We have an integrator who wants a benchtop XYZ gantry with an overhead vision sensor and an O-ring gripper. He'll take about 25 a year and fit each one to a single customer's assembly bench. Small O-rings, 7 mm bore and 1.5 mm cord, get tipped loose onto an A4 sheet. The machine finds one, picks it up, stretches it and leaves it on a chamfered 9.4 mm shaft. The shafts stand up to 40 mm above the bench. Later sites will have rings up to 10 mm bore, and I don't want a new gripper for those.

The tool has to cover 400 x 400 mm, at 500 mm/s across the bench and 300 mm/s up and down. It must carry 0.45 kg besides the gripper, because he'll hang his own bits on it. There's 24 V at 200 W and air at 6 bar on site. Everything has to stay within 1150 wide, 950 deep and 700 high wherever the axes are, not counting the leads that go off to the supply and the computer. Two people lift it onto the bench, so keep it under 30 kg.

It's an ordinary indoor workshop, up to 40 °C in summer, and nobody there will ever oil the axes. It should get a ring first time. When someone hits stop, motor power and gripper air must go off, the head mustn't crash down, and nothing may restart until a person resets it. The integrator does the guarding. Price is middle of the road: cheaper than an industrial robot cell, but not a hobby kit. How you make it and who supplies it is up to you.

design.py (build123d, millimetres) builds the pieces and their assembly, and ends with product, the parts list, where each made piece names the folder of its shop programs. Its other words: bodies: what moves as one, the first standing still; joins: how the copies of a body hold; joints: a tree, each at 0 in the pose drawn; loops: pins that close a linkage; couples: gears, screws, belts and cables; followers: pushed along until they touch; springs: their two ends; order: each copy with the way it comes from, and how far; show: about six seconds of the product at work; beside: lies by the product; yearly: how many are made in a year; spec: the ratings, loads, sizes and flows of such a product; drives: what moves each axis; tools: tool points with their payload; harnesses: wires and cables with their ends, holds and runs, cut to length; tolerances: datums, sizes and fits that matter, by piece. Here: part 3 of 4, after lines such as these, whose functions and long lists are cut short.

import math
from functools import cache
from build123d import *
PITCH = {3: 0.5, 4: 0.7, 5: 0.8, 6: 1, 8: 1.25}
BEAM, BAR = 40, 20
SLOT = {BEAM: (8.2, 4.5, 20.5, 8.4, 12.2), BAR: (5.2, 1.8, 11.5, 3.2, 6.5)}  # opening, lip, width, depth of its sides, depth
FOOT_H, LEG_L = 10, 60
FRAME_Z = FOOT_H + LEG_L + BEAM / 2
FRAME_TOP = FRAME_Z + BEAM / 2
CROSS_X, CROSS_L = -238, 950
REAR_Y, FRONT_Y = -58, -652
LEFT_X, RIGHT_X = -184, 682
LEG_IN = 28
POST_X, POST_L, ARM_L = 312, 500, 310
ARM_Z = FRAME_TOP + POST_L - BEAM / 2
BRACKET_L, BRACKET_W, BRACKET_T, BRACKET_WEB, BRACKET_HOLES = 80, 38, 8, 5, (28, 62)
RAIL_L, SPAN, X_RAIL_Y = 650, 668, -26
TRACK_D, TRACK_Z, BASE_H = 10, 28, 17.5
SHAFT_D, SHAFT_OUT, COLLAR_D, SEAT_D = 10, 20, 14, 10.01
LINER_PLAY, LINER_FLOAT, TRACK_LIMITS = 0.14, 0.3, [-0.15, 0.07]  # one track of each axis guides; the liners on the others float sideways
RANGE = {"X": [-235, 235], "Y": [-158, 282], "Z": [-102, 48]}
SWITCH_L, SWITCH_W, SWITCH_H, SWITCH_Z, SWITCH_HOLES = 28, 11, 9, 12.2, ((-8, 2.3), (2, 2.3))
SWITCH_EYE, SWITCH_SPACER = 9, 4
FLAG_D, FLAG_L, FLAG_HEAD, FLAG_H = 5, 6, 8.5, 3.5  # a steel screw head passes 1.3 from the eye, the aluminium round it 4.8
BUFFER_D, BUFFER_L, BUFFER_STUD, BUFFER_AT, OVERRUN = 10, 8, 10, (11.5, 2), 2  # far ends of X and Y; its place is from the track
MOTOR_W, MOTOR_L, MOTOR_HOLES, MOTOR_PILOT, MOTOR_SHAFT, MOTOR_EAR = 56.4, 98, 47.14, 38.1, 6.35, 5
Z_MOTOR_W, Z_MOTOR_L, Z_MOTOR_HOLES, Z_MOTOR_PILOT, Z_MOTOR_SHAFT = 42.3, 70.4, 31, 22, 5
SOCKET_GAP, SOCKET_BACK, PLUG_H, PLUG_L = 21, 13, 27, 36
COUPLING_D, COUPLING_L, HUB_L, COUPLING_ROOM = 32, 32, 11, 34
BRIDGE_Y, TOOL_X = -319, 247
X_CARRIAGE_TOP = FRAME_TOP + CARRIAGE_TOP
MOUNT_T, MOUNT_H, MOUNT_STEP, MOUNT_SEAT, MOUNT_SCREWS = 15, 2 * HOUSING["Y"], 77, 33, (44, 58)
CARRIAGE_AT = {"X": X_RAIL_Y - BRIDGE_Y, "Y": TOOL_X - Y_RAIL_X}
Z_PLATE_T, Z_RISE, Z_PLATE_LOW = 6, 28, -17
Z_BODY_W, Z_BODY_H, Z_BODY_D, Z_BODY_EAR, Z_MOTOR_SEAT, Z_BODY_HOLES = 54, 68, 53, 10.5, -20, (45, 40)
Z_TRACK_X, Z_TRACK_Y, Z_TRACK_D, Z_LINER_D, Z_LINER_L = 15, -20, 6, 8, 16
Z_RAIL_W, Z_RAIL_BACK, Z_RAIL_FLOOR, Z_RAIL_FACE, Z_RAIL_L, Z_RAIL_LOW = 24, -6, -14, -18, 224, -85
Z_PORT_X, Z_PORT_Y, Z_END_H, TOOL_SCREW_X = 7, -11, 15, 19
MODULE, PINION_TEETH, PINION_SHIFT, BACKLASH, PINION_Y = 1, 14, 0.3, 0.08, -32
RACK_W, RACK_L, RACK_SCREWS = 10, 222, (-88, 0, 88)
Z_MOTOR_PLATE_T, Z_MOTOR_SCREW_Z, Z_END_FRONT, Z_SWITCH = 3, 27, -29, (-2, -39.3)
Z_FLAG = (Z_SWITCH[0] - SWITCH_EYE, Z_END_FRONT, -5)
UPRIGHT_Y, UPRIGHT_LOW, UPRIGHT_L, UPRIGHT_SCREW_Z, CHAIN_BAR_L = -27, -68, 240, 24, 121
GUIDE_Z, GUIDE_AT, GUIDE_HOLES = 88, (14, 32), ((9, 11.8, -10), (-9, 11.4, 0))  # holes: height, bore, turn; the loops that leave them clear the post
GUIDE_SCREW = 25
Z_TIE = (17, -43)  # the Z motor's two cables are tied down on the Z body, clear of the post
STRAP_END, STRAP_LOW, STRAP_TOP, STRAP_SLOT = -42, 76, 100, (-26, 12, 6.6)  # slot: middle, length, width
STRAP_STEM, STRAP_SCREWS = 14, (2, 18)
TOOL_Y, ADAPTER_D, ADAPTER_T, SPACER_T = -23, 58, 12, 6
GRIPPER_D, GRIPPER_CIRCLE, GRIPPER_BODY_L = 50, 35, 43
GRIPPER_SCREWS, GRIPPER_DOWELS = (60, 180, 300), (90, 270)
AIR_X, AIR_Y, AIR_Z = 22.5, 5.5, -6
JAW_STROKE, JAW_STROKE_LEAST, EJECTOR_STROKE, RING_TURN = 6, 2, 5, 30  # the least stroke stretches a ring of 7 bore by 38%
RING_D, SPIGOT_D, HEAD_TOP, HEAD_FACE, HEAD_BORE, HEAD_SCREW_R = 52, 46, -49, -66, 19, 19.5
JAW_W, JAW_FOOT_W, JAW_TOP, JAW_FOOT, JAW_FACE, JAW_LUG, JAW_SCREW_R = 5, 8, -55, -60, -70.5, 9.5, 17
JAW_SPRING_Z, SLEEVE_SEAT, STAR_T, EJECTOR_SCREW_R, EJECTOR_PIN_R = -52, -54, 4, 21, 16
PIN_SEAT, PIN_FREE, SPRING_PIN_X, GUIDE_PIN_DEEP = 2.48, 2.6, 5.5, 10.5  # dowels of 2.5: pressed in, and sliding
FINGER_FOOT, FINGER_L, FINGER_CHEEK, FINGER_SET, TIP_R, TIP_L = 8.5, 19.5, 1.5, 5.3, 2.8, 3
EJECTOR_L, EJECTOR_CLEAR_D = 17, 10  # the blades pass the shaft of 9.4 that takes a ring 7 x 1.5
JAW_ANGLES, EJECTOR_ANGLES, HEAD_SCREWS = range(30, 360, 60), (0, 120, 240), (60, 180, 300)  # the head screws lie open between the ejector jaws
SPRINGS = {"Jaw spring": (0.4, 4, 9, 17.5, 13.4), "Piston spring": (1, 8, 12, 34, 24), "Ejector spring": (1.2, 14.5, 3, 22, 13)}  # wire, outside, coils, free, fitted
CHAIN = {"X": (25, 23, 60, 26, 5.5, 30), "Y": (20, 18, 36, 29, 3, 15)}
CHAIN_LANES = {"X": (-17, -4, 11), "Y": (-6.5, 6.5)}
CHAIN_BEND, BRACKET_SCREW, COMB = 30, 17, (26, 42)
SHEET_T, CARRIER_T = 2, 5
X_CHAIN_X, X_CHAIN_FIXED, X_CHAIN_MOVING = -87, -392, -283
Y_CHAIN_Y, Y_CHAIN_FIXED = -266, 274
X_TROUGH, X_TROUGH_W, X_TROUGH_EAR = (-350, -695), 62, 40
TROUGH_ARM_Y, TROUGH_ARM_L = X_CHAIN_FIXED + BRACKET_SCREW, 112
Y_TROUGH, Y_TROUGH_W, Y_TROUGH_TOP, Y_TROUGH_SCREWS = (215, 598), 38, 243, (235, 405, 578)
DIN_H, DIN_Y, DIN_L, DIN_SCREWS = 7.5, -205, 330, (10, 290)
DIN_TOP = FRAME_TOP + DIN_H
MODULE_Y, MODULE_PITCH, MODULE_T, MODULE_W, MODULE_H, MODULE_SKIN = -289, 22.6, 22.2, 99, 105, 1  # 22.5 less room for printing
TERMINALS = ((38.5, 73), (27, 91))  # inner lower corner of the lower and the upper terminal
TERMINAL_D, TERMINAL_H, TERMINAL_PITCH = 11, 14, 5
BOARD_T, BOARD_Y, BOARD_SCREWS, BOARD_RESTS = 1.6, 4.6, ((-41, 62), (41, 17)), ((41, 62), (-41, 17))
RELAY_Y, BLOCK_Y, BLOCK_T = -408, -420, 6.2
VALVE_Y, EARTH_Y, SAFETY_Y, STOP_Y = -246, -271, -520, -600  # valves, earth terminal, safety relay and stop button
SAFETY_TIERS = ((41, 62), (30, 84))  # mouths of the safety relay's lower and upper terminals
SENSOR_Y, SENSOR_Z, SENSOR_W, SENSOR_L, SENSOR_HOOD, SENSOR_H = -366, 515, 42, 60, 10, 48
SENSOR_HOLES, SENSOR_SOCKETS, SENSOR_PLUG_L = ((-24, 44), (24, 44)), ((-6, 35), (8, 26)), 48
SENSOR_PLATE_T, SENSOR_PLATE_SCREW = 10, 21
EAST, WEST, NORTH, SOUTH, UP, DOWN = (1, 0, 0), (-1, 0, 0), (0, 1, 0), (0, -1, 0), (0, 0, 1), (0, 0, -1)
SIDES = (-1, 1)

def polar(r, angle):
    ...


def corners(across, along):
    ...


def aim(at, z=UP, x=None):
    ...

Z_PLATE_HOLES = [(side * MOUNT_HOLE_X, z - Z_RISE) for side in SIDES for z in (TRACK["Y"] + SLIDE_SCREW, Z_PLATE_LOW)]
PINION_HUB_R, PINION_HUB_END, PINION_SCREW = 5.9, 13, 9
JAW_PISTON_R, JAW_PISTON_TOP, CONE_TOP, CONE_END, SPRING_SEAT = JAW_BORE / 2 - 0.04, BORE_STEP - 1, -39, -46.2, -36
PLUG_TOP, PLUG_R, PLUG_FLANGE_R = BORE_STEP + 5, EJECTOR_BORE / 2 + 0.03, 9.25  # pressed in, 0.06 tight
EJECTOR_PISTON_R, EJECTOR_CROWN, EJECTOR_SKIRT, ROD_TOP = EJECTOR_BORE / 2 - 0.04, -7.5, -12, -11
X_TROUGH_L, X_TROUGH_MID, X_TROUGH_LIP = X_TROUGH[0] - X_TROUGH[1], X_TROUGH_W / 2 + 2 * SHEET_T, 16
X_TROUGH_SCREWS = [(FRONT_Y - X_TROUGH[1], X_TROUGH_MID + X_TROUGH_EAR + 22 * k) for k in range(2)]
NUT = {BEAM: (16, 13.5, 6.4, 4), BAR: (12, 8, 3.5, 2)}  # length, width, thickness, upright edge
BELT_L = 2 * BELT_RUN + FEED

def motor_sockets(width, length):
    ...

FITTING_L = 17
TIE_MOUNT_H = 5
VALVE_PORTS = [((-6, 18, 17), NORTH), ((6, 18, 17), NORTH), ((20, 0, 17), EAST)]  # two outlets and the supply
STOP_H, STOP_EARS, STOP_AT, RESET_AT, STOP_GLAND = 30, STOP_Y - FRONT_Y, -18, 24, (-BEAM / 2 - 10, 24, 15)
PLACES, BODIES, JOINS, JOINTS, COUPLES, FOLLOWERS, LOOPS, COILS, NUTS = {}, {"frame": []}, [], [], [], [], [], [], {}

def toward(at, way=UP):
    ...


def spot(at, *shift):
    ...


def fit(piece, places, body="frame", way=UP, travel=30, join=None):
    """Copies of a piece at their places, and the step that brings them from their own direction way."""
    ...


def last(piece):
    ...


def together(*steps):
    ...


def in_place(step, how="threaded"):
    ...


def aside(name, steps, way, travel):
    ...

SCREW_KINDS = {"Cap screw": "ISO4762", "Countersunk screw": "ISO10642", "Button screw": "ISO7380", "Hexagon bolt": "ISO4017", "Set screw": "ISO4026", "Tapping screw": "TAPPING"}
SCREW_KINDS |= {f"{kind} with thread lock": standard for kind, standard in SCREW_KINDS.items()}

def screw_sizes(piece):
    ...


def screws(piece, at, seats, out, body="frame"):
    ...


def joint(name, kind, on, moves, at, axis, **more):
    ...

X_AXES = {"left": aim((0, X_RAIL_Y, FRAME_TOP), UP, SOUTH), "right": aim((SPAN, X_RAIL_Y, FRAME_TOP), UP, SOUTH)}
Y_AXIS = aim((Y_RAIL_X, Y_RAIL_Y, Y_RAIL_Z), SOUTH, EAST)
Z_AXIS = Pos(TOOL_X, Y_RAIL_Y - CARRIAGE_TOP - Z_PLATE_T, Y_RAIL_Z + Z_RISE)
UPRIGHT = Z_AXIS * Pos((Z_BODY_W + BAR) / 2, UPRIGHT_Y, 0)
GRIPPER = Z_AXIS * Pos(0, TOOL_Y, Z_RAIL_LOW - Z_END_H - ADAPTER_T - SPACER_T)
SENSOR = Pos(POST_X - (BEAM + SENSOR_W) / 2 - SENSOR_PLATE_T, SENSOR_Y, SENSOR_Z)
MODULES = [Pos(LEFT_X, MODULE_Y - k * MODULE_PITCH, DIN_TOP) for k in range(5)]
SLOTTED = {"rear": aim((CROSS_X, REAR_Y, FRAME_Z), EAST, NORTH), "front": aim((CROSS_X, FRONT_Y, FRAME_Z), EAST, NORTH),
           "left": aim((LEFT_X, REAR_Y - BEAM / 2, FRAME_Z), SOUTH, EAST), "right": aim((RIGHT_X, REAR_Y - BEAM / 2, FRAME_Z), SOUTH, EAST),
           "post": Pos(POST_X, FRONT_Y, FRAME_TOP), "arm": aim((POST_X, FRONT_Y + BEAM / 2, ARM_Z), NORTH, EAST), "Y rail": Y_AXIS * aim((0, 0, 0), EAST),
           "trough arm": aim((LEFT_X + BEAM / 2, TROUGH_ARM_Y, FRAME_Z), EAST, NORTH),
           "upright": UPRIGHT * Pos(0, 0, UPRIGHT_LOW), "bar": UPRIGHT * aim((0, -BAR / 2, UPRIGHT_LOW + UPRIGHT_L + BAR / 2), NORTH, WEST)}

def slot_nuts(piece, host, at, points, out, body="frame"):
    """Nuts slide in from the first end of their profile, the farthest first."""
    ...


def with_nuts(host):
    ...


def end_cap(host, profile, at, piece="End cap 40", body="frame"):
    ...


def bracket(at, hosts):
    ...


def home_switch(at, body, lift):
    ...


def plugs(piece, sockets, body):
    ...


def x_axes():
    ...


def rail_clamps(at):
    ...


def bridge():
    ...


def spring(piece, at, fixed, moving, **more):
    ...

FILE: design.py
def gripper():
    at, body, full_stroke = GRIPPER, "Z slide", {"range": [0, JAW_STROKE], "after": {"stroke setting": RING_TURN}}  # the ring stands at the least stroke
    seal = lambda size, z, on: in_place(fit(f"O-ring {size}", at * Pos(0, 0, z), on))  # greased, and stretched or folded into its groove
    joint("fingers", "slide", body, "jaw piston", at * Pos(0, 0, CONE_TOP), DOWN, **full_stroke)
    joint("ejector", "slide", body, "ejector", at * Pos(0, 0, EJECTOR_SKIRT), DOWN, range=[0, EJECTOR_STROKE])
    joint("stroke setting", "hinge", body, "setting ring", at * Pos(0, 0, HEAD_TOP), UP, range=[0, RING_TURN], holds_by=["Gripper head-1", "Setting ring-1"])
    head, tips = [fit("Gripper head", at, body)], []
    for k, angle in enumerate(JAW_ANGLES, 1):
        jaw = at * Rot(0, 0, angle)
        pinned = [fit("Jaw", jaw, f"jaw {k}"), fit("Dowel 2.5x10", jaw * aim((SPRING_PIN_X, 0, JAW_SPRING_Z), EAST), f"jaw {k}", join=(last("Jaw"), "press"))]
        head += [*aside(f"pinned jaw {k}", pinned, toward(jaw, EAST), 30),
                 spring("Jaw spring", jaw * aim((JAW_LUG + SPRINGS["Jaw spring"][4], 0, JAW_SPRING_Z), WEST), body, f"jaw {k}", way=DOWN)]
        tips += [fit("Finger", jaw * Pos(0, 0, JAW_FACE), f"jaw {k}", DOWN), screws("Cap screw M3x16", jaw, [(JAW_SCREW_R, 0, JAW_FACE - FINGER_FOOT)], DOWN, f"jaw {k}")]
        joint(f"jaw {k}", "slide", body, f"jaw {k}", jaw * Pos(JAW_SCREW_R, 0, JAW_FOOT), EAST, **full_stroke)
        FOLLOWERS.append({"joint": f"jaw {k}", "between": [last("Jaw"), "Jaw piston-1"], "toward": -1})  # on the piston's 45 degree cone
    arms = [at * Rot(0, 0, angle) * Pos(0, 0, HEAD_FACE - STAR_T) for angle in EJECTOR_ANGLES]
    return [fit("Gripper body", at, body),
            *aside("ejector piston", [fit("Ejector piston", at, "ejector"), seal(13, EJECTOR_CROWN - 2.3, "ejector"), fit("Ejector rod", at, "ejector", DOWN, join=("Ejector piston-1", "press"))], DOWN, 45),
            spring("Ejector spring", at * Pos(0, 0, PLUG_TOP), body, "ejector", way=DOWN, travel=60),
            *aside("cylinder plug", [fit("Cylinder plug", at, body, join=("Gripper body-1", "press")), seal(13, PLUG_TOP - 2, body), seal(5, PLUG_TOP - 2.5, body)], DOWN, 50),
            *aside("jaw piston", [fit("Jaw piston", at, "jaw piston"), seal(22, JAW_PISTON_TOP - 2.5, "jaw piston"), seal(5, JAW_PISTON_TOP - 2.5, "jaw piston")], DOWN, 45),
            spring("Piston spring", at * Pos(0, 0, JAW_FOOT), body, "jaw piston", way=DOWN, travel=35), fit("Setting ring", at * Rot(0, 0, -RING_TURN), "setting ring", DOWN),
            *aside("gripper head", [*head, fit("Spring sleeve", at, body)], DOWN, 30),
            screws("Cap screw M3x25", at, [(*polar(HEAD_SCREW_R, angle), HEAD_FACE + 4) for angle in HEAD_SCREWS], DOWN, body),
            *aside("ejector star", [fit("Ejector star", at * Pos(0, 0, HEAD_FACE), "ejector"),
                                    *[fit(f"Dowel 2.5x{length}", arm * Pos(EJECTOR_PIN_R, 0, -2.2), "ejector", DOWN, join=("Ejector star-1", "press")) for arm, length in zip(arms, (16, 6, 6))]], DOWN, 20),
            screws("Countersunk screw with thread lock M3x8", at, [(0, 0, HEAD_FACE - STAR_T)], DOWN, "ejector"), *tips, fit("Ejector jaw", arms, "ejector", DOWN),
            fit("Cap screw M3x8", [arm * aim((EJECTOR_SCREW_R, 0, 12.5 - EJECTOR_L), DOWN) for arm in arms], "ejector"),
            fit("Air fitting", [at * aim((AIR_X, side * AIR_Y, AIR_Z), EAST) for side in SIDES], body)]


def z_axis():
    at, base, body = Z_AXIS, "Y carriage", "Z slide"
    rail, low, high = at * Pos(0, 0, Z_RAIL_LOW + Z_RAIL_L / 2), at * Pos(0, 0, Z_RAIL_LOW), at * Pos(0, 0, Z_RAIL_LOW + Z_RAIL_L) * Rot(0, 180, 0)
    end_piece = lambda end: [fit("Z end piece", end, body, DOWN), screws("Cap screw M4x20", end, [(side * Z_PORT_X, Z_PORT_Y, 5 - Z_END_H) for side in SIDES], DOWN, body)]
    circle = lambda angles, z: [(*polar(GRIPPER_CIRCLE / 2, angle), z) for angle in angles]
    tool = [*gripper(), fit("Dowel 5x20", [GRIPPER * Pos(*p) for p in circle(GRIPPER_DOWELS, -7.5)], body, join=("Gripper body-1", "press")),
            fit("Tool spacer", GRIPPER, body), fit("Tool adapter", GRIPPER * Pos(0, 0, SPACER_T), body),
            screws("Cap screw M6x20", GRIPPER, circle(GRIPPER_SCREWS, SPACER_T + ADAPTER_T - 6.5), UP, body)]
    slide = [fit("Z rail", rail, body), fit("Rack", rail * Pos(0, Z_RAIL_FLOOR, 0), body, SOUTH),
             screws("Countersunk screw M3x14", rail, [(0, Z_RAIL_BACK, z) for z in RACK_SCREWS], NORTH, body), *end_piece(low),
             fit("Flag screw", low * aim(Z_FLAG, SOUTH), body, travel=10), *aside("gripper", tool, DOWN, 20),
             screws("Cap screw M4x20", low, [(side * TOOL_SCREW_X, Z_PORT_Y, -5) for side in SIDES], UP, body)]
    plate = at * aim((Z_MOTOR_SEAT, PINION_Y, 0), WEST, SOUTH)
    motor = plate * Pos(0, 0, Z_MOTOR_PLATE_T)
    in_mesh = Rot(0, 0, -math.degrees((Z_RAIL_LOW + Z_RAIL_L / 2 + math.pi * MODULE / 2) % (math.pi * MODULE) / (MODULE * PINION_TEETH / 2)))
    pinion = plate * Pos(0, 0, Z_MOTOR_SEAT) * in_mesh
    drive = [together(fit("Small motor", motor, base), fit("Small motor rotor", motor * in_mesh, "Z drive")), fit("Z motor plate", plate, base, DOWN),
             screws("Countersunk screw with thread lock M3x6", plate, [(x, y, 0) for x, y in corners(Z_MOTOR_HOLES, Z_MOTOR_HOLES)], DOWN, base),
             fit("Pinion", pinion, "Z drive", DOWN), screws("Set screw with thread lock M3x3", pinion, [(5, 0, PINION_SCREW)], EAST, "Z drive")]
    joint("Z motor", "hinge", base, "Z drive", at * Pos(0, PINION_Y, 0), EAST)
    COUPLES.append({"follows": "Z motor", "drive": "Z", "ratio": 360 / (math.pi * MODULE * PINION_TEETH), "between": ["Pinion-1", "Rack-1"]})
    unit = [fit("Z body", at, base),
            *[fit("Z liner" if x > 0 else "Floating Z liner", at * aim((x, Z_TRACK_Y, z), (0, 0, z), (x, 0, 0)), base, join=("Z body-1", "snap")) for x, z in corners(2 * Z_TRACK_X, Z_BODY_H)],
            *home_switch(at * aim((*Z_SWITCH, -Z_BODY_H / 2), DOWN, WEST), base, SWITCH_SPACER),
            *aside("Z adapter", [fit("Z adapter plate", at, base), fit("Cable strap", at * Rot(90, 0, 0), base),
                                 screws("Button screw with thread lock M4x6", at, [(0, -SHEET_T, z) for z in STRAP_SCREWS], SOUTH, base)], NORTH, 30),
            screws("Countersunk screw M4x12", at, [(x, Z_PLATE_T, z) for x, z in corners(*Z_BODY_HOLES)], NORTH, base),
            *aside("Z slide", slide, DOWN, 180), *end_piece(high), *aside("Z drive", drive, WEST, 40),
            screws("Cap screw with thread lock M4x12", plate, [(0, side * Z_MOTOR_SCREW_Z, Z_MOTOR_PLATE_T) for side in SIDES], UP, base)]
    guide = UPRIGHT * Pos(0, 0, GUIDE_Z)
    slot_nuts("Slot nut 5 M5", "upright", guide, [(BAR / 2, 0, side * GUIDE_SCREW) for side in SIDES], EAST, base)
    upright = [fit("Chain upright", SLOTTED["upright"], base), *with_nuts("upright"), fit("Cable guide", guide, base, EAST),
               screws("Button screw with thread lock M5x8", guide, [(BAR / 2 + 3, 0, side * GUIDE_SCREW) for side in SIDES], EAST, base)]
    return [*aside("Z axis", unit[:-3], SOUTH, 40), screws("Cap screw M6x12", at, [(x, 0, z) for x, z in Z_PLATE_HOLES], SOUTH, base), *unit[-3:],
            *plugs("Angled plug", [motor * socket * Rot(0, 0, -15) for socket in motor_sockets(Z_MOTOR_W, Z_MOTOR_L)], base),
            *aside("upright", upright, EAST, 30), screws("Cap screw M4x20", UPRIGHT, [(BAR / 2 - SLOT[BAR][4], 0, side * UPRIGHT_SCREW_Z) for side in SIDES], EAST, base)]


BAR_UNDERSIDE = spot(UPRIGHT, 0, 0, UPRIGHT_LOW + UPRIGHT_L)
CHAIN_ENDS = {"X": (aim((X_CHAIN_X, X_CHAIN_FIXED, FRAME_TOP + SHEET_T + CHAIN["X"][1] / 2), UP, SOUTH),
                    aim((X_CHAIN_X, X_CHAIN_MOVING, X_CARRIAGE_TOP + MOUNT_H + CARRIER_T + CHAIN["X"][1] / 2), UP, SOUTH)),
              "Y": (aim((Y_CHAIN_FIXED, Y_CHAIN_Y, Y_TROUGH_TOP + CHAIN["Y"][1] / 2), UP, EAST),
                    aim((BAR_UNDERSIDE[0] + BRACKET_SCREW, Y_CHAIN_Y, BAR_UNDERSIDE[2] - CHAIN["Y"][1] / 2), DOWN, EAST))}


@cache
def chain_bends(axis, travel):
    """The angle at each pin of an energy chain when its carriage has gone so far: straight, half a turn, straight."""
    pitch, _, _, links, *_ = CHAIN[axis]
    reach, _, rise = (CHAIN_ENDS[axis][0].inverse() * CHAIN_ENDS[axis][1]).position
    ease = lambda t: max(t, 0) if abs(t) > 1 else (t + 1) ** 2 / 4
    middle, span = links / 2, math.pi * rise / 2 / pitch
    for _ in range(30):
        headings = [180 * (ease(k - middle + span / 2) - ease(k - middle - span / 2)) / span for k in range(links)]
        x, z = map(sum, zip(*[polar(pitch, heading) for heading in headings]))
        middle, span = middle + (reach + travel - x) / (2 * pitch), span * rise / z
    return [b - a for a, b in zip([0] + headings, headings)]


def chain_seats(axis, rise):
    """The two screws of an end bracket, at a height above its underside."""
    return [(-BRACKET_SCREW, side * CHAIN[axis][5] / 2, rise - CHAIN[axis][1] / 2) for side in SIDES]


def energy_chain(axis, base, carriage, fixed_screw, moving_screw):
    (fixed, moving), (pitch, _, _, links, floor, _) = CHAIN_ENDS[axis], CHAIN[axis]
    parts, at, on, bends = [fit(f"{axis} chain fixed end", fixed, base, travel=25), fit(f"{axis} chain moving end", moving, carriage)], fixed, base, chain_bends(axis, 0)
    for k, bend in enumerate(bends, 1):
        name, at = f"{axis} chain {k}", at * Rot(0, -bend, 0)
        parts.append(fit(f"{axis} chain link", at, name))
        joint(name, "hinge", on, name, at, SOUTH, range=[round(-0.5 * (k > 1) - bend, 1), round(CHAIN_BEND - bend, 1)], limp=True)
        at, on = at * Pos(pitch, 0, 0), name
    LOOPS.append({"between": [on, carriage], "at": spot(moving), "axis": toward(fixed, SOUTH)})
    return [parts[0], screws(f"Countersunk screw {fixed_screw}", fixed, chain_seats(axis, floor), UP, base),
            *[in_place(part, "opened") for part in parts[2:] + parts[1:2]],  # the chain comes snapped together and is laid in whole
            screws(f"Countersunk screw with thread lock {moving_screw}", moving, chain_seats(axis, floor), UP, carriage)]


def chains():
    trough = aim((X_CHAIN_X + X_TROUGH_MID, X_TROUGH[1], FRAME_TOP), UP, NORTH)
    slot_nuts("Slot nut 8 M5", "front", trough, [(x, y, 0) for x, y in X_TROUGH_SCREWS], UP)
    slot_nuts("Slot nut 5 M4", "bar", CHAIN_ENDS["Y"][1], chain_seats("Y", 0), UP, "Y carriage")
    slot_nuts("Slot nut 8 M4", "trough arm", CHAIN_ENDS["X"][0], chain_seats("X", -SHEET_T), UP)
    arm = [fit("Trough arm", SLOTTED["trough arm"]), *with_nuts("trough arm"), end_cap("trough arm", "Trough arm", TROUGH_ARM_L)]
    bar = [fit("Chain bar", SLOTTED["bar"], "Y carriage"), *with_nuts("bar"), *[end_cap("bar", "Chain bar", at, "End cap 20", "Y carriage") for at in (0, CHAIN_BAR_L)]]
    x_chain, y_chain = energy_chain("X", "frame", "bridge", "M4x16", "M4x10"), energy_chain("Y", "bridge", "Y carriage", "M4x12", "M4x8")
    y_chain.insert(2, fit("Lock nut M4", [CHAIN_ENDS["Y"][0] * aim(seat, DOWN, EAST) for seat in chain_seats("Y", -SHEET_T)], "bridge", travel=10))
    return [*aside("trough arm", arm, UP, 50), screws("Cap screw M8x45", SLOTTED["trough arm"], [(0, 0, SLOT[BEAM][4] - BEAM)], DOWN),
            fit("X chain trough", trough), screws("Button screw M5x12", trough, [(x, y, SHEET_T) for x, y in X_TROUGH_SCREWS], UP), *x_chain, *y_chain[:-1],
            *aside("chain bar", bar, UP, 20), screws("Cap screw M5x25", SLOTTED["bar"], [(0, BAR / 2 - SLOT[BAR][4], BAR / 2)], NORTH, "Y carriage"), y_chain[-1]]


def control_module(k, board):
    at = MODULES[k]
    card = [fit(board, at * Pos(0, BOARD_Y, 0) * Rot(90, 0, 0))]
    for side, piece in zip(SIDES, ("Left board terminal", "Right board terminal")):
        card.append(fit(piece, [at * Pos(side * x, 0, z) for x, z in TERMINALS], way=SOUTH, join=(last(board), "solder")))
    steps = [fit("Module case", at, join=("DIN rail-1", "snap")), *aside(f"board {k + 1}", card, SOUTH, 30), fit("Module lid", at, way=SOUTH),
             screws("Tapping screw 2.9x13", at, [(x, MODULE_T / 2 - 3.5, z) for x, z in BOARD_SCREWS], NORTH)]
    return aside(f"module {k + 1}", steps, UP, 115)


VALVES, RELAY, STOP = Pos(LEFT_X, VALVE_Y, DIN_TOP), Pos(LEFT_X, RELAY_Y, DIN_TOP), Pos(LEFT_X, STOP_Y, FRAME_TOP)
EARTH, SAFETY = Pos(LEFT_X, EARTH_Y, DIN_TOP), Pos(LEFT_X, SAFETY_Y, DIN_TOP)
BLOCKS = [Pos(LEFT_X, BLOCK_Y - k * BLOCK_T, DIN_TOP) for k in range(4)]


def controls():
    rail, on_rail, ears = Pos(LEFT_X, DIN_Y, DIN_TOP), ("DIN rail-1", "snap"), [(0, side * STOP_EARS, 5) for side in SIDES]
    slot_nuts("Slot nut 8 M5", "left", rail, [(0, -y, -DIN_H) for y in DIN_SCREWS], UP)
    for host, ear in zip(("front", "left"), ears):
        slot_nuts("Slot nut 8 M5", host, STOP * Pos(0, 0, -5), [ear], UP)
    valves = [fit("Valve block", VALVES, join=on_rail), *[fit("Air fitting", VALVES * aim(*port)) for port in VALVE_PORTS]]
    return [fit("DIN rail", rail), screws("Button screw M5x12", rail, [(0, -y, 1 - DIN_H) for y in DIN_SCREWS], UP), fit("Bus connector", MODULES[0], join=("DIN rail-1", "clamp")),
            *[step for k, board in enumerate(["Supply board", *3 * ["Stepper drive board"], "IO board"]) for step in control_module(k, board)],
            *aside("valves", valves, UP, 30), together(fit("Relay socket", RELAY, join=on_rail), fit("Relay", RELAY), fit("Relay clip", RELAY)),
            *[fit("Terminal block", at, join=on_rail) for at in BLOCKS], fit("Earth terminal", EARTH, join=on_rail), fit("Safety relay", SAFETY, join=on_rail),
            together(fit("Stop station", STOP), fit("Stop button", STOP * Pos(0, STOP_AT, STOP_H)), fit("Reset button", STOP * Pos(0, RESET_AT, STOP_H))), screws("Cap screw M5x16", STOP, ears, UP)]


def post():
    on_arm = [(SENSOR_W / 2 + SENSOR_PLATE_T, side * SENSOR_PLATE_SCREW, ARM_Z - SENSOR_Z) for side in SIDES]
    slot_nuts("Slot nut 8 M5", "arm", SENSOR, on_arm, WEST)
    foot = bracket(aim((POST_X - BEAM / 2, FRONT_Y, FRAME_TOP), SOUTH, UP), ("post", "front"))
    knee = bracket(aim((POST_X, FRONT_Y + BEAM / 2, ARM_Z - BEAM / 2), EAST, DOWN), ("post", "arm"))
    return [*aside("post", [fit("Post", SLOTTED["post"]), *with_nuts("post"), end_cap("post", "Post", POST_L)], UP, 30), *foot,
            *aside("arm", [fit("Sensor arm", SLOTTED["arm"]), *with_nuts("arm"), end_cap("arm", "Sensor arm", ARM_L)], NORTH, 30), *knee,
            fit("Sensor plate", SENSOR, way=WEST), screws("Cap screw M5x16", SENSOR * Pos(-5, 0, 0), on_arm, WEST),
            together(fit("Vision sensor", SENSOR, way=WEST), fit("Vision sensor hood", SENSOR), fit("Vision sensor display", SENSOR),
                     fit("Vision sensor set key", SENSOR), fit("Vision sensor mode key", SENSOR)),
            screws("Cap screw M4x45", SENSOR, [(6 - SENSOR_W / 2, y, z) for y, z in SENSOR_HOLES], WEST),
            *plugs("Straight plug", [SENSOR * aim((x, -SENSOR_L / 2, z), SOUTH, EAST) for x, z in SENSOR_SOCKETS], "frame")]

def base_frame():
    x0, x1, y0, y1 = LEFT_X + BEAM / 2, RIGHT_X - BEAM / 2, FRONT_Y + BEAM / 2, REAR_Y - BEAM / 2
    gussets = [step for x, y, leg, hosts in ((x0, y1, SOUTH, ("left", "rear")), (x1, y1, WEST, ("rear", "right")), (x1, y0, NORTH, ("right", "front")), (x0, y0, EAST, ("front", "left")))
               for step in bracket(aim((x, y, FRAME_Z), UP, leg), hosts)]

    def cross(host):
        return aside(f"{host} member", [fit("Cross member", SLOTTED[host]), *with_nuts(host), *[end_cap(host, "Cross member", at) for at in (0, CROSS_L)]], UP, 50)

    def side(host, x):
        legs = [Pos(x, y, FOOT_H) for y in (y1 - LEG_IN, y0 + LEG_IN)]
        return aside(f"{host} member", [fit(f"{host.title()} side member", SLOTTED[host]), *with_nuts(host), fit("Leg", legs, way=DOWN),
                                        fit("Cap screw M8x45", [leg * Pos(0, 0, LEG_L + BEAM - SLOT[BEAM][4]) for leg in legs], travel=60),
                                        fit("Foot", [leg * Pos(0, 0, -FOOT_H) for leg in legs], way=DOWN)], UP, 120)

    return [*side("left", LEFT_X), *cross("rear"), *side("right", RIGHT_X), *cross("front"), *gussets]


RINGS = [(284, -370), (261, -366), (299, -381), (271, -388)]


def on_the_bench():
    roll = Pos(131, -183, 0)
    return [fit("Paper", Pos(264, -362, 0), way=SOUTH, travel=500), fit("Work ring", [Pos(x, y, 0.95) for x, y in RINGS], travel=5), together(fit("Tape roll", roll), fit("Tape roll core", roll))]


# Both belt axes have 550 of stroke. Their ranges keep the Z axis off the post and the corner brackets, and leave its hoses 62 to bend in before the right X carriage.
joint("X", "slide", "frame", "bridge", Pos(SPAN / 2, BRIDGE_Y, FRAME_TOP + TRACK_Z), SOUTH, range=RANGE["X"])
joint("Y", "slide", "bridge", "Y carriage", Y_AXIS * Pos(CARRIAGE_AT["Y"], 0, TRACK_Z), EAST, range=RANGE["Y"])
joint("Z", "slide", "Y carriage", "Z slide", Z_AXIS * Pos(0, Z_TRACK_Y, 0), UP, range=RANGE["Z"])  # the whole stroke; on a flat bench the fingertips touch down at -17.8
ORDER = [*x_axes(), *bridge(), *rail_clamps(X_AXES["right"]),  # the bridge is run from end to end, and so sets the right rail parallel before that is clamped
         *z_axis(), *chains(), *controls(), *post()]
ORDER = [*base_frame(), *ORDER, *on_the_bench()]


# ---------------------------------------------------------------- wiring and air
# 24 V, 7 A at most, from a bench supply outside, by the orange cable to the supply module (fuse 8 A, as the bus bears). Its third core earths the top-hat rail,
# the frame and 0 V at the earth terminal. CAN comes from the computer by the black cable, with its own ground and screen.
# Logic rail: 24 V, 1 A (fuse 2 A) on the bus in the top-hat rail; each drive and the IO module makes its own 5 V and 3.3 V from it.
# Motor rail: 24 V, 6 A on the same bus, through contact 13-14 of the safety relay. That closes onto a precharge resistor, which the plug-in relay bridges 0.1 s later.
# The stop button opens both channels of the safety relay. That cuts the motor rail and, by contact 23-24, the coils of both valves, which then vent the gripper;
# the IO module reads the same contact. It closes again only when the stop is released and the reset button pressed, and not if a contact has welded.
# X, Y and Z each have a stepper drive module: motor (4 A peak, set down to 2.5 A for Z) on J3, encoder (5 V) on J1 and J2, home switch (24 V) and motor screen on J4.
# The encoder's screen shares a twin ferrule with its 0 V core.
# There are no friction brakes or fans. Without motor power a relay on each drive shorts the windings. Z then brakes with up to 0.117 N m against the 0.063 of its slide
# (0.094 with full payload), and so sinks at 15 to 35 mm/s instead of falling.
# IO module: safety relay on J1, coil of the plug-in relay on J2, both valve coils on J4; supply, trigger and ready line of the vision sensor on J3.
# The sensor's Ethernet goes to the computer, through a network switch outside that takes 24 V from J4 of the supply module.
# Air at 6 bar comes from a filter and regulator outside to the valve block; one hose feeds the fingers' piston, one the ejector's.

TERMINAL_AT = {"J1": (-1, 0), "J2": (-1, 1), "J3": (1, 0), "J4": (1, 1)}  # side, tier
AXIS_BUNDLE, HOSE_PAIR = 11.6, 12


def end_on(piece, k, by, at, out, **more):
    place = PLACES[piece][k - 1]
    return {"on": f"{piece}-{k}", "by": by, "at": spot(place, *at), "out": toward(place, out), **more}


def terminal(module, ref, first=1, final=4):
    """The screw clamps that are connector ref of a module's board, pole for pole."""
    (side, tier), middle = TERMINAL_AT[ref], (first + final - 5) / 2 * TERMINAL_PITCH
    return end_on(f"{'Left' if side < 0 else 'Right'} board terminal", 2 * module + tier + 1, "ferrule", (side * TERMINAL_D, middle, 5), (side, 0, 0), row=[0, 1, 0], pitch=TERMINAL_PITCH)


def safety_terminal(side, tier):
    x, z = SAFETY_TIERS[tier]
    return end_on("Safety relay", 1, "ferrule", (side * x, 0, z), (side, 0, 0), row=[0, 1, 0], pitch=TERMINAL_PITCH)


def block_terminal(piece, k, side):
    return end_on(piece, k, "ferrule", (side * 24, 0, 22), (side, 0, 0))


def plugged(piece, k, unit, by):
    at, out = ((PLUG_L, 0, PLUG_H), EAST) if piece == "Angled plug" else ((0, 0, SENSOR_PLUG_L), UP)
    return end_on(piece, k, by, at, out) | {"on": unit, "drawn": f"{piece}-{k}"}


def strip(at, along=UP):
    return {"by": "strip", "at": list(at), "along": list(along)}


def outside(at, out):
    return {"by": "open", "at": list(at), "out": list(out)}


def tied(host, at, out, along, bundle, body="frame"):
    mount = aim(at, out, along)
    ORDER.append(fit("Tie mount", mount, body, travel=8, join=(host, "glue")))
    return {"tie": last("Tie mount"), "at": spot(mount, 0, 0, TIE_MOUNT_H + bundle / 2), "along": toward(mount, EAST)}


def combs(axis, lane, bundle):
    """The ties on both end brackets of an energy chain."""
    _, high, _, _, floor, _ = CHAIN[axis]
    across = toward(CHAIN_ENDS[axis][0], (0, CHAIN_LANES[axis][lane], 0))
    return {f"{axis} {name}": {"tie": f"{axis} chain {name} end-1", "at": spot(Pos(*across) * end, -sum(COMB) / 2, 0, floor + (bundle - high) / 2), "along": toward(end, EAST)}
            for name, end in zip(("fixed", "moving"), CHAIN_ENDS[axis])}


def in_chain(axis):
    pitch, _, _, links, *_ = CHAIN[axis]
    return {"via": [f"{axis} fixed", pitch * links + sum(COMB), f"{axis} moving"], "chain": True}


def guided(k):
    z, _, turn = GUIDE_HOLES[k]
    at = UPRIGHT * Pos(*GUIDE_AT, GUIDE_Z + z) * Rot(0, 0, turn)
    return {"by": "Cable guide-1", "at": spot(at), "along": toward(at, EAST)}


def strapped(k, bundle):
    return {"tie": "Cable strap-1", "at": spot(Z_AXIS, -STRAP_STEM / 2 - 4, bundle / 2, (STRAP_LOW + STRAP_TOP) / 2 + GUIDE_HOLES[k][0]), "along": list(EAST)}


MOTOR_CORES = [("MOTOR_A1", "J3.1", "1", "brown"), ("MOTOR_A2", "J3.2", "2", "white"), ("MOTOR_B2", "J3.3", "3", "blue"), ("MOTOR_B1", "J3.4", "4", "black"),
               ("GND", "motor screen.4", "screen", "green-yellow")]
ENCODER_CORES = [("ENC_A", "J1.1", "1", "white"), ("ENC_NA", "J1.2", "2", "brown"), ("ENC_B", "J1.3", "3", "green"), ("ENC_NB", "J1.4", "4", "yellow"),
                 ("GND", "J2.1", "5", "grey"), ("ENC_NI", "J2.2", "6", "pink"), ("ENC_I", "J2.3", "7", "blue"), ("+5V", "J2.4", "8", "red"), ("GND", "J2.1", "screen", "green-yellow")]
SWITCH_CORES = [("24V_LOGIC", "J4.1", "1", "brown"), ("GND", "J4.2", "3", "blue"), ("HOME", "J4.3", "2", "black")]
SENSOR_CORES = [("24V_FIELD", "J3.1", "1", "brown"), ("GND", "J3.2", "3", "blue"), ("TRIGGER", "J3.3", "2", "white"), ("READY", "J3.4", "5", "grey")]


def stripped(*cables):
    """Cables whose jacket ends short of a module, and whose cores go on to its terminals. A screen's drain wire goes on in a green-yellow sleeve."""
    load = lambda colour, amps: 0 if colour == "green-yellow" else amps
    return {"cables": [{"kind": kind, "d": d, "from": f"{end} jacket", "to": end, "cores": [[net, pin, pin, colour, load(colour, amps)] for net, _, pin, colour in cores if pin != "screen"]}
                       for end, kind, d, _, amps, cores in cables],
            "wires": [[net, clamp, f"{end} jacket.{pin}", f"{mm2} mm2 {colour}", load(colour, amps)] for end, _, _, mm2, amps, cores in cables for net, clamp, pin, colour in cores]}


def axis_harness(k, motor, amps, jackets, tails, holds, runs):
    clamps = {ref: terminal(k, ref) for ref in ("J1", "J2", "J3")} | {"J4": terminal(k, "J4", 1, 3), "motor screen": terminal(k, "J4", 4, 4)}
    return {"name": f"{'XYZ'[k - 1]} axis", "holds": holds,
            "ends": {**clamps, **{f"{end} jacket": strip(at) for end, at in zip(("motor", "encoder", "switch"), jackets)},
                     "motor": plugged("Angled plug", 2 * k - 1, motor, "M12 5"), "encoder": plugged("Angled plug", 2 * k, motor, "M12 8"),
                     "switch": end_on("Home switch", k, "lead", (-SWITCH_L / 2, 0, SWITCH_H / 2), WEST)},
            "runs": [*runs, *[[f"{end} jacket", tail, ref] for end, tail, ref in zip(("encoder", "encoder", "motor", "switch", "motor"), tails, clamps)]],
            **stripped(("motor", "4x0.5 screened robot cable", 6.2, 0.5, amps, MOTOR_CORES), ("encoder", "8x0.14 screened robot cable", 5.4, 0.14, 0.05, ENCODER_CORES),
                       ("switch", "3x0.14 robot cable", 3.2, 0.14, 0.02, SWITCH_CORES))}


def hose(start, end):
    return {"kind": "blue PU hose 6x4", "d": 6, "from": start, "to": end}


def fitting(k):
    return end_on("Air fitting", k, "fitting", (0, 0, FITTING_L), UP)


CARRIER_TOP, POST_FACE, MODULE_BACK = X_CARRIAGE_TOP + MOUNT_H + CARRIER_T, FRONT_Y - BEAM / 2, MODULE_Y + MODULE_T / 2
SENSOR_CABLE = stripped(("process", "4x0.25 cable", 5.5, 0.25, 0.3, SENSOR_CORES))
HARNESSES = [
    axis_harness(1, "Large motor-1", 2.9, [(-124, -288, 168), (-250, -308, 160), (-112, -275, 180)], (45, 70, 43, 70, 70),
                 {"gusset": tied("Angle bracket-3", (-138, -102, FRAME_Z + BRACKET_W / 2), UP, (-1, -1, 0), AXIS_BUNDLE)},
                 [["motor", 185, [-84, -22, 172], [-98, -62, 142], "gusset"], ["encoder", 165, [-88, -35, 172], [-104, -68, 142], "gusset"],
                  ["switch", 125, [-52, -76, 130], [-108, -84, 122], "gusset"],
                  ["gusset", 230, [-150, -150, 122], [-124, -240, 116], "motor jacket"], ["gusset", 210, [-142, -150, 120], [-112, -230, 150], "switch jacket"],
                  ["gusset", 270, [-195, -170, 118], [-242, -262, 118], "encoder jacket"]]),
    axis_harness(2, "Large motor-2", 2.9, [(-110, -308, 168), (-258, -331, 160), (-122, -326, 165)], (50, 75, 50, 65, 75),
                 {**combs("X", 0, AXIS_BUNDLE), "rear": tied("Cross member-1", (-150, REAR_Y, FRAME_TOP), UP, WEST, 5.4)},
                 [["motor", 205, [-20, -222, 285], [-72, -192, 272], "X moving"], ["encoder", 190, [-32, -228, 288], [-76, -204, 274], "X moving"],
                  ["switch", 294, [96, -283, 258], [64, -250, 276], [-20, -236, 270], [-80, -215, 270], "X moving"], in_chain("X"),
                  ["X fixed", 80, "motor jacket"], ["X fixed", 70, "switch jacket"],
                  ["X fixed", 350, [-92, -240, 116], [-78, -120, 122], "rear", 345, [-202, -110, 120], [-246, -270, 110], "encoder jacket"]]),
    axis_harness(3, "Small motor-1", 1.8, [(-96, -308, 168), (-266, -353, 160), (-100, -330, 165)], (55, 80, 80, 80, 95),
                 {**combs("X", 1, AXIS_BUNDLE), **combs("Y", 1, AXIS_BUNDLE), "guide": guided(1), "strap": strapped(1, AXIS_BUNDLE),
                  "rear": tied("Cross member-1", (-130, REAR_Y + 10, FRAME_TOP), UP, WEST, 5.4),
                  "carrier": tied("Chain carrier-1", (0, -180, CARRIER_TOP), UP, EAST, AXIS_BUNDLE, "bridge"),
                  "Z body": tied("Z body-1", spot(Z_AXIS, *Z_TIE, Z_BODY_H / 2), UP, EAST, AXIS_BUNDLE, "Y carriage")},
                 [["motor", 65, "Z body"], ["encoder", 65, "Z body"], {"via": ["Z body", 205, [324, -378, 245], [360, -354, 275], "guide"], "cover": "ties"},
                  ["switch", 220, [276, -384, 192], [320, -375, 225], [352, -355, 275], "guide"],
                  {"via": ["guide", 62.5, "strap", 180, [196, -300, 345], "Y moving"], "cover": "ties"}, in_chain("Y"),
                  {"via": ["Y fixed", 265, [120, -225, 250], "carrier", 140, [-68, -195, 255], "X moving"], "cover": "ties"}, in_chain("X"),
                  ["X fixed", 80, "motor jacket"], ["X fixed", 62, "switch jacket"],
                  ["X fixed", 360, [-80, -240, 116], [-68, -110, 126], "rear", 395, [-208, -105, 120], [-256, -290, 106], "encoder jacket"]]),
    {"name": "Gripper air", "ends": {"fingers": fitting(1), "ejector": fitting(2), "valve 1": fitting(3), "valve 2": fitting(4)},
     "holds": {**combs("X", 2, HOSE_PAIR), **combs("Y", 0, HOSE_PAIR), "guide": guided(0), "strap": strapped(0, HOSE_PAIR),
               "rear": tied("Cross member-1", (-130, REAR_Y - 10, FRAME_TOP), UP, EAST, HOSE_PAIR),
               "carrier": tied("Chain carrier-1", (0, -200, CARRIER_TOP), UP, EAST, HOSE_PAIR, "bridge")},
     "runs": [["valve 1", 180, [-180, -105, 140], "rear"], ["valve 2", 172, [-170, -108, 140], "rear"], {"via": ["rear", 340, [-58, -124, 138], "X fixed"], "cover": "ties"}, in_chain("X"),
              {"via": ["X moving", 110, [-55, -210, 255], "carrier", 265, [126, -255, 255], "Y fixed"], "cover": "ties"}, in_chain("Y"),
              {"via": ["Y moving", 170, [196, -302, 358], "strap", 63, "guide"], "cover": "ties"},
              ["guide", 400, [394, -368, 251], [390, -366, 165], "fingers"], ["guide", 395, [396, -360, 251], [392, -356, 165], "ejector"]],
     "cables": [hose("valve 1", "fingers"), hose("valve 2", "ejector")]},
    {"name": "Air supply", "ends": {"valves": fitting(5), "line": outside((-302, 110, 4), EAST)},
     "holds": {"rear": tied("Cross member-1", (-83, REAR_Y, FRAME_TOP - BEAM), DOWN, NORTH, 6)},
     "runs": [["valves", 260, [-100, -232, 108], [-78, -160, 66], "rear", 325, [-130, 40, 20], [-211, 98, 5], "line"]], "cables": [hose("line", "valves")]},
    {"name": "Vision sensor",
     "ends": {"ethernet": plugged("Straight plug", 1, "Vision sensor-1", "M12 4"), "process": plugged("Straight plug", 2, "Vision sensor-1", "M12 8"),
              "computer": outside((200, -730, 4), EAST), "process jacket": strip((-126, -392, 160)), "J3": terminal(4, "J3")},
     "holds": {**{name: tied("Post-1", (POST_X - 10, POST_FACE, z), SOUTH, DOWN, 10) for name, z in (("high", 440), ("low", 220))},
               **{name: tied("Cross member-2", (x, POST_FACE, FRAME_Z), SOUTH, WEST, 5.5) for name, x in (("middle", 180), ("corner", -50))},
               "side": tied("Left side member-1", (LEFT_X + BEAM / 2, -480, FRAME_Z), EAST, NORTH, 5.5)},
     "runs": [["ethernet", 340, [262, -590, 566], [282, -660, 530], "high"], ["process", 355, [270, -590, 572], [285, -668, 534], "high"], ["high", 222, "low"],
              ["low", 285, [288, -695, 80], "computer"], ["low", 225, [275, -682, 110], "middle", 230, "corner", 290, [-125, -665, 62], [-150, -570, 62], "side", 135, "process jacket", 44, "J3"]],
     "cables": [*SENSOR_CABLE["cables"], {"kind": "green Cat6 Ethernet cable", "d": 6.3, "from": "computer", "to": "ethernet"}], "wires": SENSOR_CABLE["wires"]},
    {"name": "Valve coils", "ends": {"J4": terminal(4, "J4"), "coils": end_on("Valve block", 1, "lead", (15.5, -10, 38), EAST, row=[0, 1, 0], pitch=2)},
     "holds": {"side": tied("Left side member-1", (LEFT_X + BEAM / 2, -312, FRAME_Z), EAST, SOUTH, 3.5)},
     "runs": [{"via": ["coils", 115, [-148, -266, 130], [-154, -280, 98], "side", 200, [-126, -340, 98], [-123, -368, 140], [-116, -376, 200], "J4"], "cover": "twisted"}],
     "wires": [[net, f"J4.{k}", f"coils.{k}", f"0.25 mm2 {colour}", 0.05] for k, (net, colour) in enumerate((("24V_SAFE", "red"), ("FINGERS", "black"), ("24V_SAFE", "red"), ("EJECTOR", "black")), 1)]},
    {"name": "Supply",
     "ends": {"J1": terminal(0, "J1", 3, 4), "earth": block_terminal("Earth terminal", 1, -1), "power": outside((-330, -140, 4), NORTH), "power jacket": strip((-262, -272, 160))},
     "holds": {"side": tied("Left side member-1", (LEFT_X - BEAM / 2, -170, FRAME_Z + 9), WEST, SOUTH, 7.5)},
     "runs": [["power", 265, [-300, -75, 25], [-240, -85, 70], "side", 160, [-240, -245, 100], "power jacket", 53, "J1"], ["power jacket", 105, [-248, -262, 178], [-232, -266, 150], "earth"]],
     **stripped(("power", "orange 3x1.5 cable", 7.5, 1.5, 8, [("24V_IN", "J1.4", "1", "red"), ("GND", "J1.3", "2", "black"), ("PE", "earth.1", "3", "green-yellow")]))},
    {"name": "CAN", "ends": {"J3": terminal(0, "J3"), "can": outside((-320, -150, 4), NORTH), "can jacket": strip((LEFT_X + 40, MODULE_BACK + 8, 188), EAST)},
     "holds": {"side": tied("Left side member-1", (LEFT_X - BEAM / 2, -195, FRAME_Z - 9), WEST, SOUTH, 5.5), "case": tied("Module case-1", (LEFT_X - 10, MODULE_BACK, 188), NORTH, EAST, 5.5)},
     "runs": [["can", 255, [-292, -88, 25], [-240, -105, 60], "side", 225, [-245, -250, 90], [-262, -252, 150], "case", 50, "can jacket", 65, [-116, -274, 192], "J3"]],
     **stripped(("can", "3x0.34 screened twisted pair cable", 5.5, 0.34, 0.05,
                 [("CANH", "J3.1", "1", "white"), ("CANL", "J3.2", "2", "brown"), ("GND", "J3.3", "3", "black"), ("GND", "J3.4", "screen", "green-yellow")]))},
    {"name": "Auxiliary lead", "ends": {"J4": terminal(0, "J4", 1, 2), "network switch": outside((-350, -110, 3), EAST)},
     "holds": {"case": tied("Module case-1", (LEFT_X, MODULE_BACK, 210), NORTH, WEST, 3.4)},
     "runs": [{"via": ["J4", 100, [-126, -288, 214], "case", 360, [-214, -260, 212], [-248, -189, 170], [-297, -121, 90], "network switch"], "cover": "twisted"}],
     "wires": [["+24V", "J4.1", "network switch.1", "0.5 mm2 red", 0.2], ["GND", "J4.2", "network switch.2", "0.5 mm2 brown", 0.2]]},
    {"name": "Earth bond", "ends": {"J4": terminal(0, "J4", 4, 4), "earth": block_terminal("Earth terminal", 1, 1)},
     "runs": [["J4", 145, [-116, -266, 204], [-126, -258, 155], "earth"]], "wires": [["GND>PE", "J4.4", "earth.1", "1.5 mm2 green-yellow"]]},
    {"name": "Motor rail",
     "ends": {"J2": terminal(0, "J2"), "contact": end_on("Relay socket", 1, "ferrule", (-39, 0, 20), WEST, row=[0, 1, 0], pitch=7),
              "out": block_terminal("Terminal block", 3, -1), "back": block_terminal("Terminal block", 4, -1)},
     "holds": {"fork": {"at": [-272, -400, 172], "along": [0.3, -1, -0.6]}},
     "runs": [["J2", 225, [-275, -300, 205], [-285, -370, 165], "contact"], ["J2", 160, [-270, -305, 218], "fork"], ["fork", 80, "out"], ["fork", 85, "back"]],
     "wires": [[net, f"J2.{k}", end, "1.5 mm2 red", 6] for k, (net, end) in enumerate((("24V_POWER", "contact.1"), ("PRECHARGE", "contact.2"), ("PRECHARGE", "out.1"), ("VM", "back.1")), 1)]},
    {"name": "Safety contact", "ends": {"safety": safety_terminal(1, 0), "out": block_terminal("Terminal block", 3, 1), "back": block_terminal("Terminal block", 4, 1)},
     "runs": [["safety", 135, [-123, -500, 175], [-128, -445, 145], "out"], ["safety", 125, [-125, -500, 172], [-132, -452, 145], "back"]],
     "wires": [["PRECHARGE", "out.1", "safety.13", "1.5 mm2 red", 6], ["VM", "safety.14", "back.1", "1.5 mm2 red", 6]]},
    {"name": "Relay control",
     "ends": {"J1": terminal(4, "J1"), "J2": terminal(4, "J2", 1, 2), "safety": safety_terminal(1, 1), "coil": end_on("Relay socket", 1, "ferrule", (28, 0, 34), EAST, row=[0, 1, 0], pitch=7)},
     "holds": {"front": tied("Module lid-5", (LEFT_X - 32, MODULE_Y - 4 * MODULE_PITCH - MODULE_T / 2, 185), SOUTH, EAST, 5), "fork": {"at": [-150, -428, 195], "along": [1, -1, 0]}},
     "runs": [["J1", 55, [-250, -392, 190], "front"], ["J2", 80, [-250, -394, 205], "front", 85, [-190, -402, 200], "fork"],
              ["fork", 80, [-128, -425, 168], "coil"], ["fork", 115, [-130, -490, 202], "safety"]],
     "wires": [["24V_FIELD", "J1.1", "safety.A1", "0.5 mm2 red", 0.09], ["GND", "J1.2", "safety.A2", "0.5 mm2 black", 0.09],
               ["24V_FIELD", "J1.3", "safety.23", "0.5 mm2 red", 0.12], ["24V_SAFE", "J1.4", "safety.24", "0.5 mm2 red", 0.12],
               ["24V_SAFE", "J2.1", "coil.1", "0.5 mm2 red", 0.03], ["BYPASS", "J2.2", "coil.2", "0.5 mm2 black", 0.03]]},
    {"name": "Stop button",
     "ends": {"button": end_on("Stop station", 1, "lead", STOP_GLAND, WEST, row=[0, 1, 0], pitch=1.8), "channels": safety_terminal(-1, 0), "reset": safety_terminal(-1, 1)},
     "runs": [["button", 125, [-250, -560, 145], "channels"], ["button", 150, [-252, -558, 165], "reset"]],
     "wires": [[net, f"button.{pin}", f"{end}.{net}", "0.5 mm2 blue", 0.03]
               for end, net, pin in (("channels", "S11", 11), ("channels", "S12", 12), ("channels", "S21", 21), ("channels", "S22", 22), ("reset", "S33", 33), ("reset", "S34", 34))]},
]

# ---------------------------------------------------------------- the work: park, look, pick a ring, set it down

def travel_to(start, end, speed=500):
    """X and Y move together, and both chains roll with them."""
    far = math.dist(start, end)
    count = math.ceil(far / 15)
    for k in range(1, count + 1):
        move = {axis: round(a + (b - a) * k / count, 2) for axis, a, b in zip("XY", start, end)}
        for axis in "XY":
            move |= {f"{axis} chain {n}": round(now - drawn, 3) for n, (now, drawn) in enumerate(zip(chain_bends(axis, move[axis]), chain_bends(axis, 0)), 1)}
        yield {"move": move, "seconds": round(far / count / speed, 3), "steady": True}


PARK, PICK, PLACE = (-150, -100), (spot(GRIPPER)[1] - RINGS[0][1], RINGS[0][0] - TOOL_X), (130, 220)
SHOW = [{"move": {"Z": 45}, "seconds": 0.4}, *travel_to((0, 0), PARK), {"move": {"Z": 45}, "seconds": 0.4}, *travel_to(PARK, PICK),
        {"move": {"Z": -17.7}, "seconds": 0.5}, {"move": {"fingers": JAW_STROKE_LEAST}, "seconds": 0.2},
        {"move": {"Z": 45}, "seconds": 0.5}, *travel_to(PICK, PLACE),
        {"move": {"Z": -14}, "seconds": 0.5}, {"move": {"ejector": EJECTOR_STROKE}, "seconds": 0.3}, {"move": {"fingers": 0, "ejector": 0}, "seconds": 0.3},
        {"move": {"Z": 45}, "seconds": 0.4}, *travel_to(PLACE, (0, 0)), {"move": {"Z": 0}, "seconds": 0.4}]

# ---------------------------------------------------------------- list of pieces

EXTRUDED, MACHINED, ACETAL, STAINLESS, SHEET = "aluminium 6063-T6", "aluminium 6061-T6", "acetal (POM)", "stainless steel 303", "steel DC01"
BRIGHT, BLACK, HARD, PALE = "anodised aluminium", "black anodised", "#3a3733 hard anodised", "#d8d6d0 plastic"
MADE = {
    (EXTRUDED, BRIGHT): ["Cross member", "Left side member", "Right side member", "Trough arm", "Leg", "Post", "Sensor arm", "Chain upright", "Chain bar"],
    (EXTRUDED, HARD): ["X rail", "Y rail"],
    (EXTRUDED, "#85807a hard anodised"): ["Z rail"],
    (MACHINED, BRIGHT): ["Rail clamp", "X end stop", "Y end stop", "X carriage plate", "Y carriage plate", "Slide housing", "Belt clamp", "Flange motor plate", "X flange side plate",
                         "Y flange side plate", "Z adapter plate", "Tool spacer", "Setting ring", "Finger", "Ejector star", "Ejector jaw"],
    (MACHINED, BLACK): ["Left bridge mount", "Right bridge mount", "Z body", "Z motor plate", "Z end piece", "Tool adapter", "Sensor plate", "Gripper body", "Gripper head", "Spring sleeve"],
    (ACETAL, "black plastic"): ["X end housing", "Y end housing", "Bearing cap", "Open bearing cap", "Belt washer", "Rack"],
    (STAINLESS, "stainless steel"): ["Left drive pulley", "Right drive pulley", "X idler pulley", "Y drive pulley", "Y idler pulley", "Cross shaft", "Pinion", "Ejector rod", "Jaw"],
    ("brass C360", "brass"): ["Jaw piston", "Ejector piston", "Cylinder plug"],
    ("spring steel", "steel"): list(SPRINGS),
    (SHEET, "black paint"): ["X chain trough", "Y chain shelf"],
    ("mild steel S235", "black paint"): ["Chain carrier"],
    ("stainless steel 304", "stainless steel"): ["Cable strap"],
    ("PA12", PALE): ["Module case", "Module lid"],
    ("PA12", "black plastic"): ["Cable guide"],
    ("FR4", "green"): ["Supply board", "Stepper drive board", "IO board"],
}


def bought(name, material, finish, grams, *threads, **more):
    listed = [{"male": male, "d": d, "pitch": PITCH.get(d, 1), "from": list(start), "to": list(end)} for male, d, start, end in threads]
    return {"bought": name, "material": material, "finish": finish, "grams": grams, **({"threads": listed} if listed else {}), **more}


def socket_threads(sockets):
    return [(True, 12, spot(at, 0, 0, 14), spot(at, 0, 0, 1)) for at in sockets]


LARGE_MOTOR = "NEMA 23 stepper motor 56.4 x 98, 4.2 A, 1.87 N m, with encoder of 500 lines and M12 sockets"
SMALL_MOTOR = "NEMA 17 stepper motor 42.3 x 70.4, 1.8 A, 0.5 N m, with encoder of 500 lines and M12 sockets"
CLAW_COUPLING = "claw coupling 32 x 32 with clamp hubs and 98 Shore spider"
VISION_SENSOR = "vision sensor 60 x 42 x 54 with lighting, Ethernet, 24 V 7 W"
RELAY_SET = "plug-in relay 24 V DC, contact 16 A, with DIN rail socket and clip"
STOP_SET = "emergency stop button 40 mm, latching, two normally closed contacts, and reset button, in a slim surface box with cable gland"
M12_PLUG = "M12 cable plug, moulded, with coupling nut"
BOUGHT = {
    **{piece: {"bought": f"{screw_sizes(piece)[0]} {piece.split()[-1]}"} for piece in PLACES if piece.rsplit(" ", 1)[0] in SCREW_KINDS},
    **{piece: {"bought": "ISO4762 " + piece.split()[-1], "finish": "blackened steel"} for piece in ("Cap screw M5x16", "Cap screw M4x20", "Cap screw M4x45", "Cap screw with thread lock M4x50")},
    **{piece: {"bought": "ISO4762 " + piece.split()[-1], "finish": "zinc steel"} for piece in ("Cap screw M6x20", "Cap screw with thread lock M5x10")},
    "Flag screw": bought(f"low head socket screw DIN 7984 M{FLAG_D}x{FLAG_L} with thread lock", "mild steel", "zinc steel", 2.3, (True, FLAG_D, (0, 0, 0), (0, 0, -FLAG_L))),
    "Shoulder screw with thread lock": bought("shoulder screw 4 x 6, M3, 12.9", "alloy steel 12.9", "blackened steel", 1.7, (True, 3, (0, 0, -1.5), (0, 0, -7))),
    "Buffer": bought(f"stop buffer {BUFFER_D} x {BUFFER_L}, polyurethane 90 Shore A, with steel stud M4 x {BUFFER_STUD}", "TPU", "black rubber", 2.5, (True, 4, (0, 0, 0), (0, 0, -BUFFER_STUD))),
    "Angle bracket": bought(f"angle bracket {BRACKET_L} x {BRACKET_L} x {BRACKET_W} for profile 40, slot 8, die-cast", "aluminium", BRIGHT, 157),
    "Washer M8": {"bought": "ISO7089 M8"},
    "Lock nut M4": {"bought": "ISO10511 M4"},
    "Switch spacer": bought(f"spacer sleeve 3.2 x 6 x {SWITCH_SPACER}", "brass", "nickel", 0.7),
    **{piece: {"bought": piece.replace("Dowel", "ISO2338")} for piece in PLACES if piece.startswith("Dowel")},
    "Bearing inner ring": {"bought": "BEARING 6000"},
    "Bearing outer ring": {"bought": "BEARING 6000"},
    **{f"O-ring {bore}": {"bought": f"ORING {bore}x1.5", "material": "rubber NBR"} for bore in (5, 13, 22)},
    **{f"Slot nut {slot} M{d}": bought(f"T-slot nut for profile, slot {slot}, M{d}, slide-in, steel", "mild steel", "zinc steel", grams, (False, d, (0, 0, 1 - SLOT[size][1]), (0, 0, -SLOT[size][1] - NUT[size][2])))
       for size, slot, d, grams in ((BEAM, 8, 8, 11), (BEAM, 8, 5, 13), (BEAM, 8, 4, 13), (BAR, 5, 5, 2), (BAR, 5, 4, 2))},
    **{f"End cap {size}": bought(f"end cap for profile {size} x {size}", "PA6-GF30", "black plastic", grams) for size, grams in ((BEAM, 6), (BAR, 1))},
    "Foot": bought("machine foot 38 x 10 with rubber pad and stud M8 x 15", "mild steel", "black rubber", 25, (True, 8, (0, 0, FOOT_H), (0, 0, FOOT_H + 15))),
    "Slide liner": bought("clip-in plain bearing liner for a 10 mm round track, dry-running", ACETAL, "#d9c98a plastic", 1),
    "Z liner": bought("flanged plain bearing liner with locating nub for a 6 mm round track, dry-running", ACETAL, "#d9c98a plastic", 0.4),
    "Floating slide liner": bought(f"clip-in plain bearing liner for a 10 mm round track, dry-running, floating {LINER_FLOAT} each way", ACETAL, "#d9c98a plastic", 0.9),
    "Floating Z liner": bought(f"flanged plain bearing liner with locating nub for a 6 mm round track, dry-running, floating {LINER_FLOAT} each way", ACETAL, "#d9c98a plastic", 0.4),
    **{f"{axis} belt": bought(f"timing belt AT5, 16 wide, polyurethane with steel cords, {BELT_L} long", "TPU", "white plastic", 80, flexible=True) for axis in "XY"},
    **{f"Coupling hub {bore}": bought(CLAW_COUPLING, "aluminium", BRIGHT, 22, (False, 4, (10, -0.5, HUB_L / 2), (10, -11, HUB_L / 2))) for bore in (SHAFT_D, MOTOR_SHAFT)},
    "Coupling spider": bought(CLAW_COUPLING, "TPU", "#c8324b plastic", 5),
    "Large motor": bought(LARGE_MOTOR, "steel", "black paint", 850, *socket_threads(motor_sockets(MOTOR_W, MOTOR_L))),
    "Large motor rotor": bought(LARGE_MOTOR, "steel", "steel", 290),
    "Small motor": bought(SMALL_MOTOR, "steel", "black paint", 250, *socket_threads(motor_sockets(Z_MOTOR_W, Z_MOTOR_L)),
                          *[(False, 3, (x, y, 0), (x, y, 4.5)) for x, y in corners(Z_MOTOR_HOLES, Z_MOTOR_HOLES)]),
    "Small motor rotor": bought(SMALL_MOTOR, "steel", "steel", 90),
    "Plug nut": bought(M12_PLUG, "brass", "nickel", 7, (False, 12, (0, 0, 1), (0, 0, 14))),
    "Angled plug": bought(M12_PLUG, "PA6", "black plastic", 8),
    "Straight plug": bought(M12_PLUG, "PA6", "black plastic", 7),
    "Home switch": bought("inductive proximity home switch, PNP, normally closed, 10 to 30 V, 2.5 mm on steel, with lead", "PA6-GF30", "black plastic", 8),
    "Air fitting": bought("push-in pneumatic fitting M5, 6 mm tube, round body, 10 bar", "brass", "nickel", 5, (True, 5, (0, 0, 0), (0, 0, -4))),
    **{f"{axis} chain {part}": bought(f"energy chain {wide} x {high}, pitch {pitch}, with end brackets", "PA6-GF30", "black plastic", grams * share)
       for (axis, (pitch, high, wide, *_)), grams in zip(CHAIN.items(), (11, 5)) for part, share in (("link", 1), ("fixed end", 1.5), ("moving end", 1.5))},
    "Tie mount": bought("cable tie mount 19 x 19, self-adhesive", "PA6", "black plastic", 1),
    "DIN rail": bought(f"top-hat rail 35 x 7.5, EN 60715, {DIN_L} long", "mild steel", "zinc steel", 95),
    "Bus connector": bought("DIN rail bus connector, clip-in, 5 poles at 3.81, 5 slots, 8 A", "PA6", "green plastic", 22),
    **{f"{hand} board terminal": bought(f"PCB screw terminal block, 4 poles at 5.0, {hand.lower()} angled pins, 12 A", "PA6", PALE, 6) for hand in ("Left", "Right")},
    "Relay socket": bought(RELAY_SET, "PA6", "#1c5fb8 plastic", 40),
    "Relay": bought(RELAY_SET, "PC", PALE, 20),
    "Relay clip": bought(RELAY_SET, "PA6", "#2a7fe0 plastic", 3),
    "Terminal block": bought("DIN rail feed-through terminal block, 4 mm2, 32 A", "PA6", "#b9b9b2 plastic", 9),
    "Earth terminal": bought("DIN rail earth terminal block, 4 mm2, with a metal foot that bonds it to the rail", "PA6", "#9ab52e plastic", 14),
    "Safety relay": bought("DIN rail safety relay 22.5 wide, 24 V DC 2 W, two channels, monitored reset, two force-guided safety contacts 8 A", "PA6", "yellow plastic", 180),
    "Valve block": bought("two pneumatic solenoid valves 3/2 on a DIN rail manifold, M5, 24 V DC 1 W, closed at rest", "aluminium", "dark grey paint", 110,
                          *[(False, 5, at, Vector(at) - Vector(out) * 6) for at, out in VALVE_PORTS]),
    "Stop station": bought(STOP_SET, "PC", "yellow plastic", 110),
    "Stop button": bought(STOP_SET, "PC", "red plastic", 25),
    "Reset button": bought(STOP_SET, "PC", "blue plastic", 12),
    "Vision sensor": bought(VISION_SENSOR, "zinc", "#f07018 paint", 260, *socket_threads([aim((x, -SENSOR_L / 2, z), SOUTH) for x, z in SENSOR_SOCKETS])),
    "Vision sensor hood": bought(VISION_SENSOR, "PC", "black plastic", 20),
    "Vision sensor display": bought(VISION_SENSOR, "PC", "black plastic", 1),
    **{f"Vision sensor {key} key": bought(VISION_SENSOR, "PC", PALE, 0.05) for key in ("set", "mode")},
    "Paper": bought("sheet of A4 paper", "paper", "white plastic", 5, prop=True),
    "Work ring": {"bought": "ORING 7x1.5", "material": "rubber NBR", "prop": True},
    "Tape roll": bought("roll of insulating tape", "PVC", "black plastic", 25, prop=True),
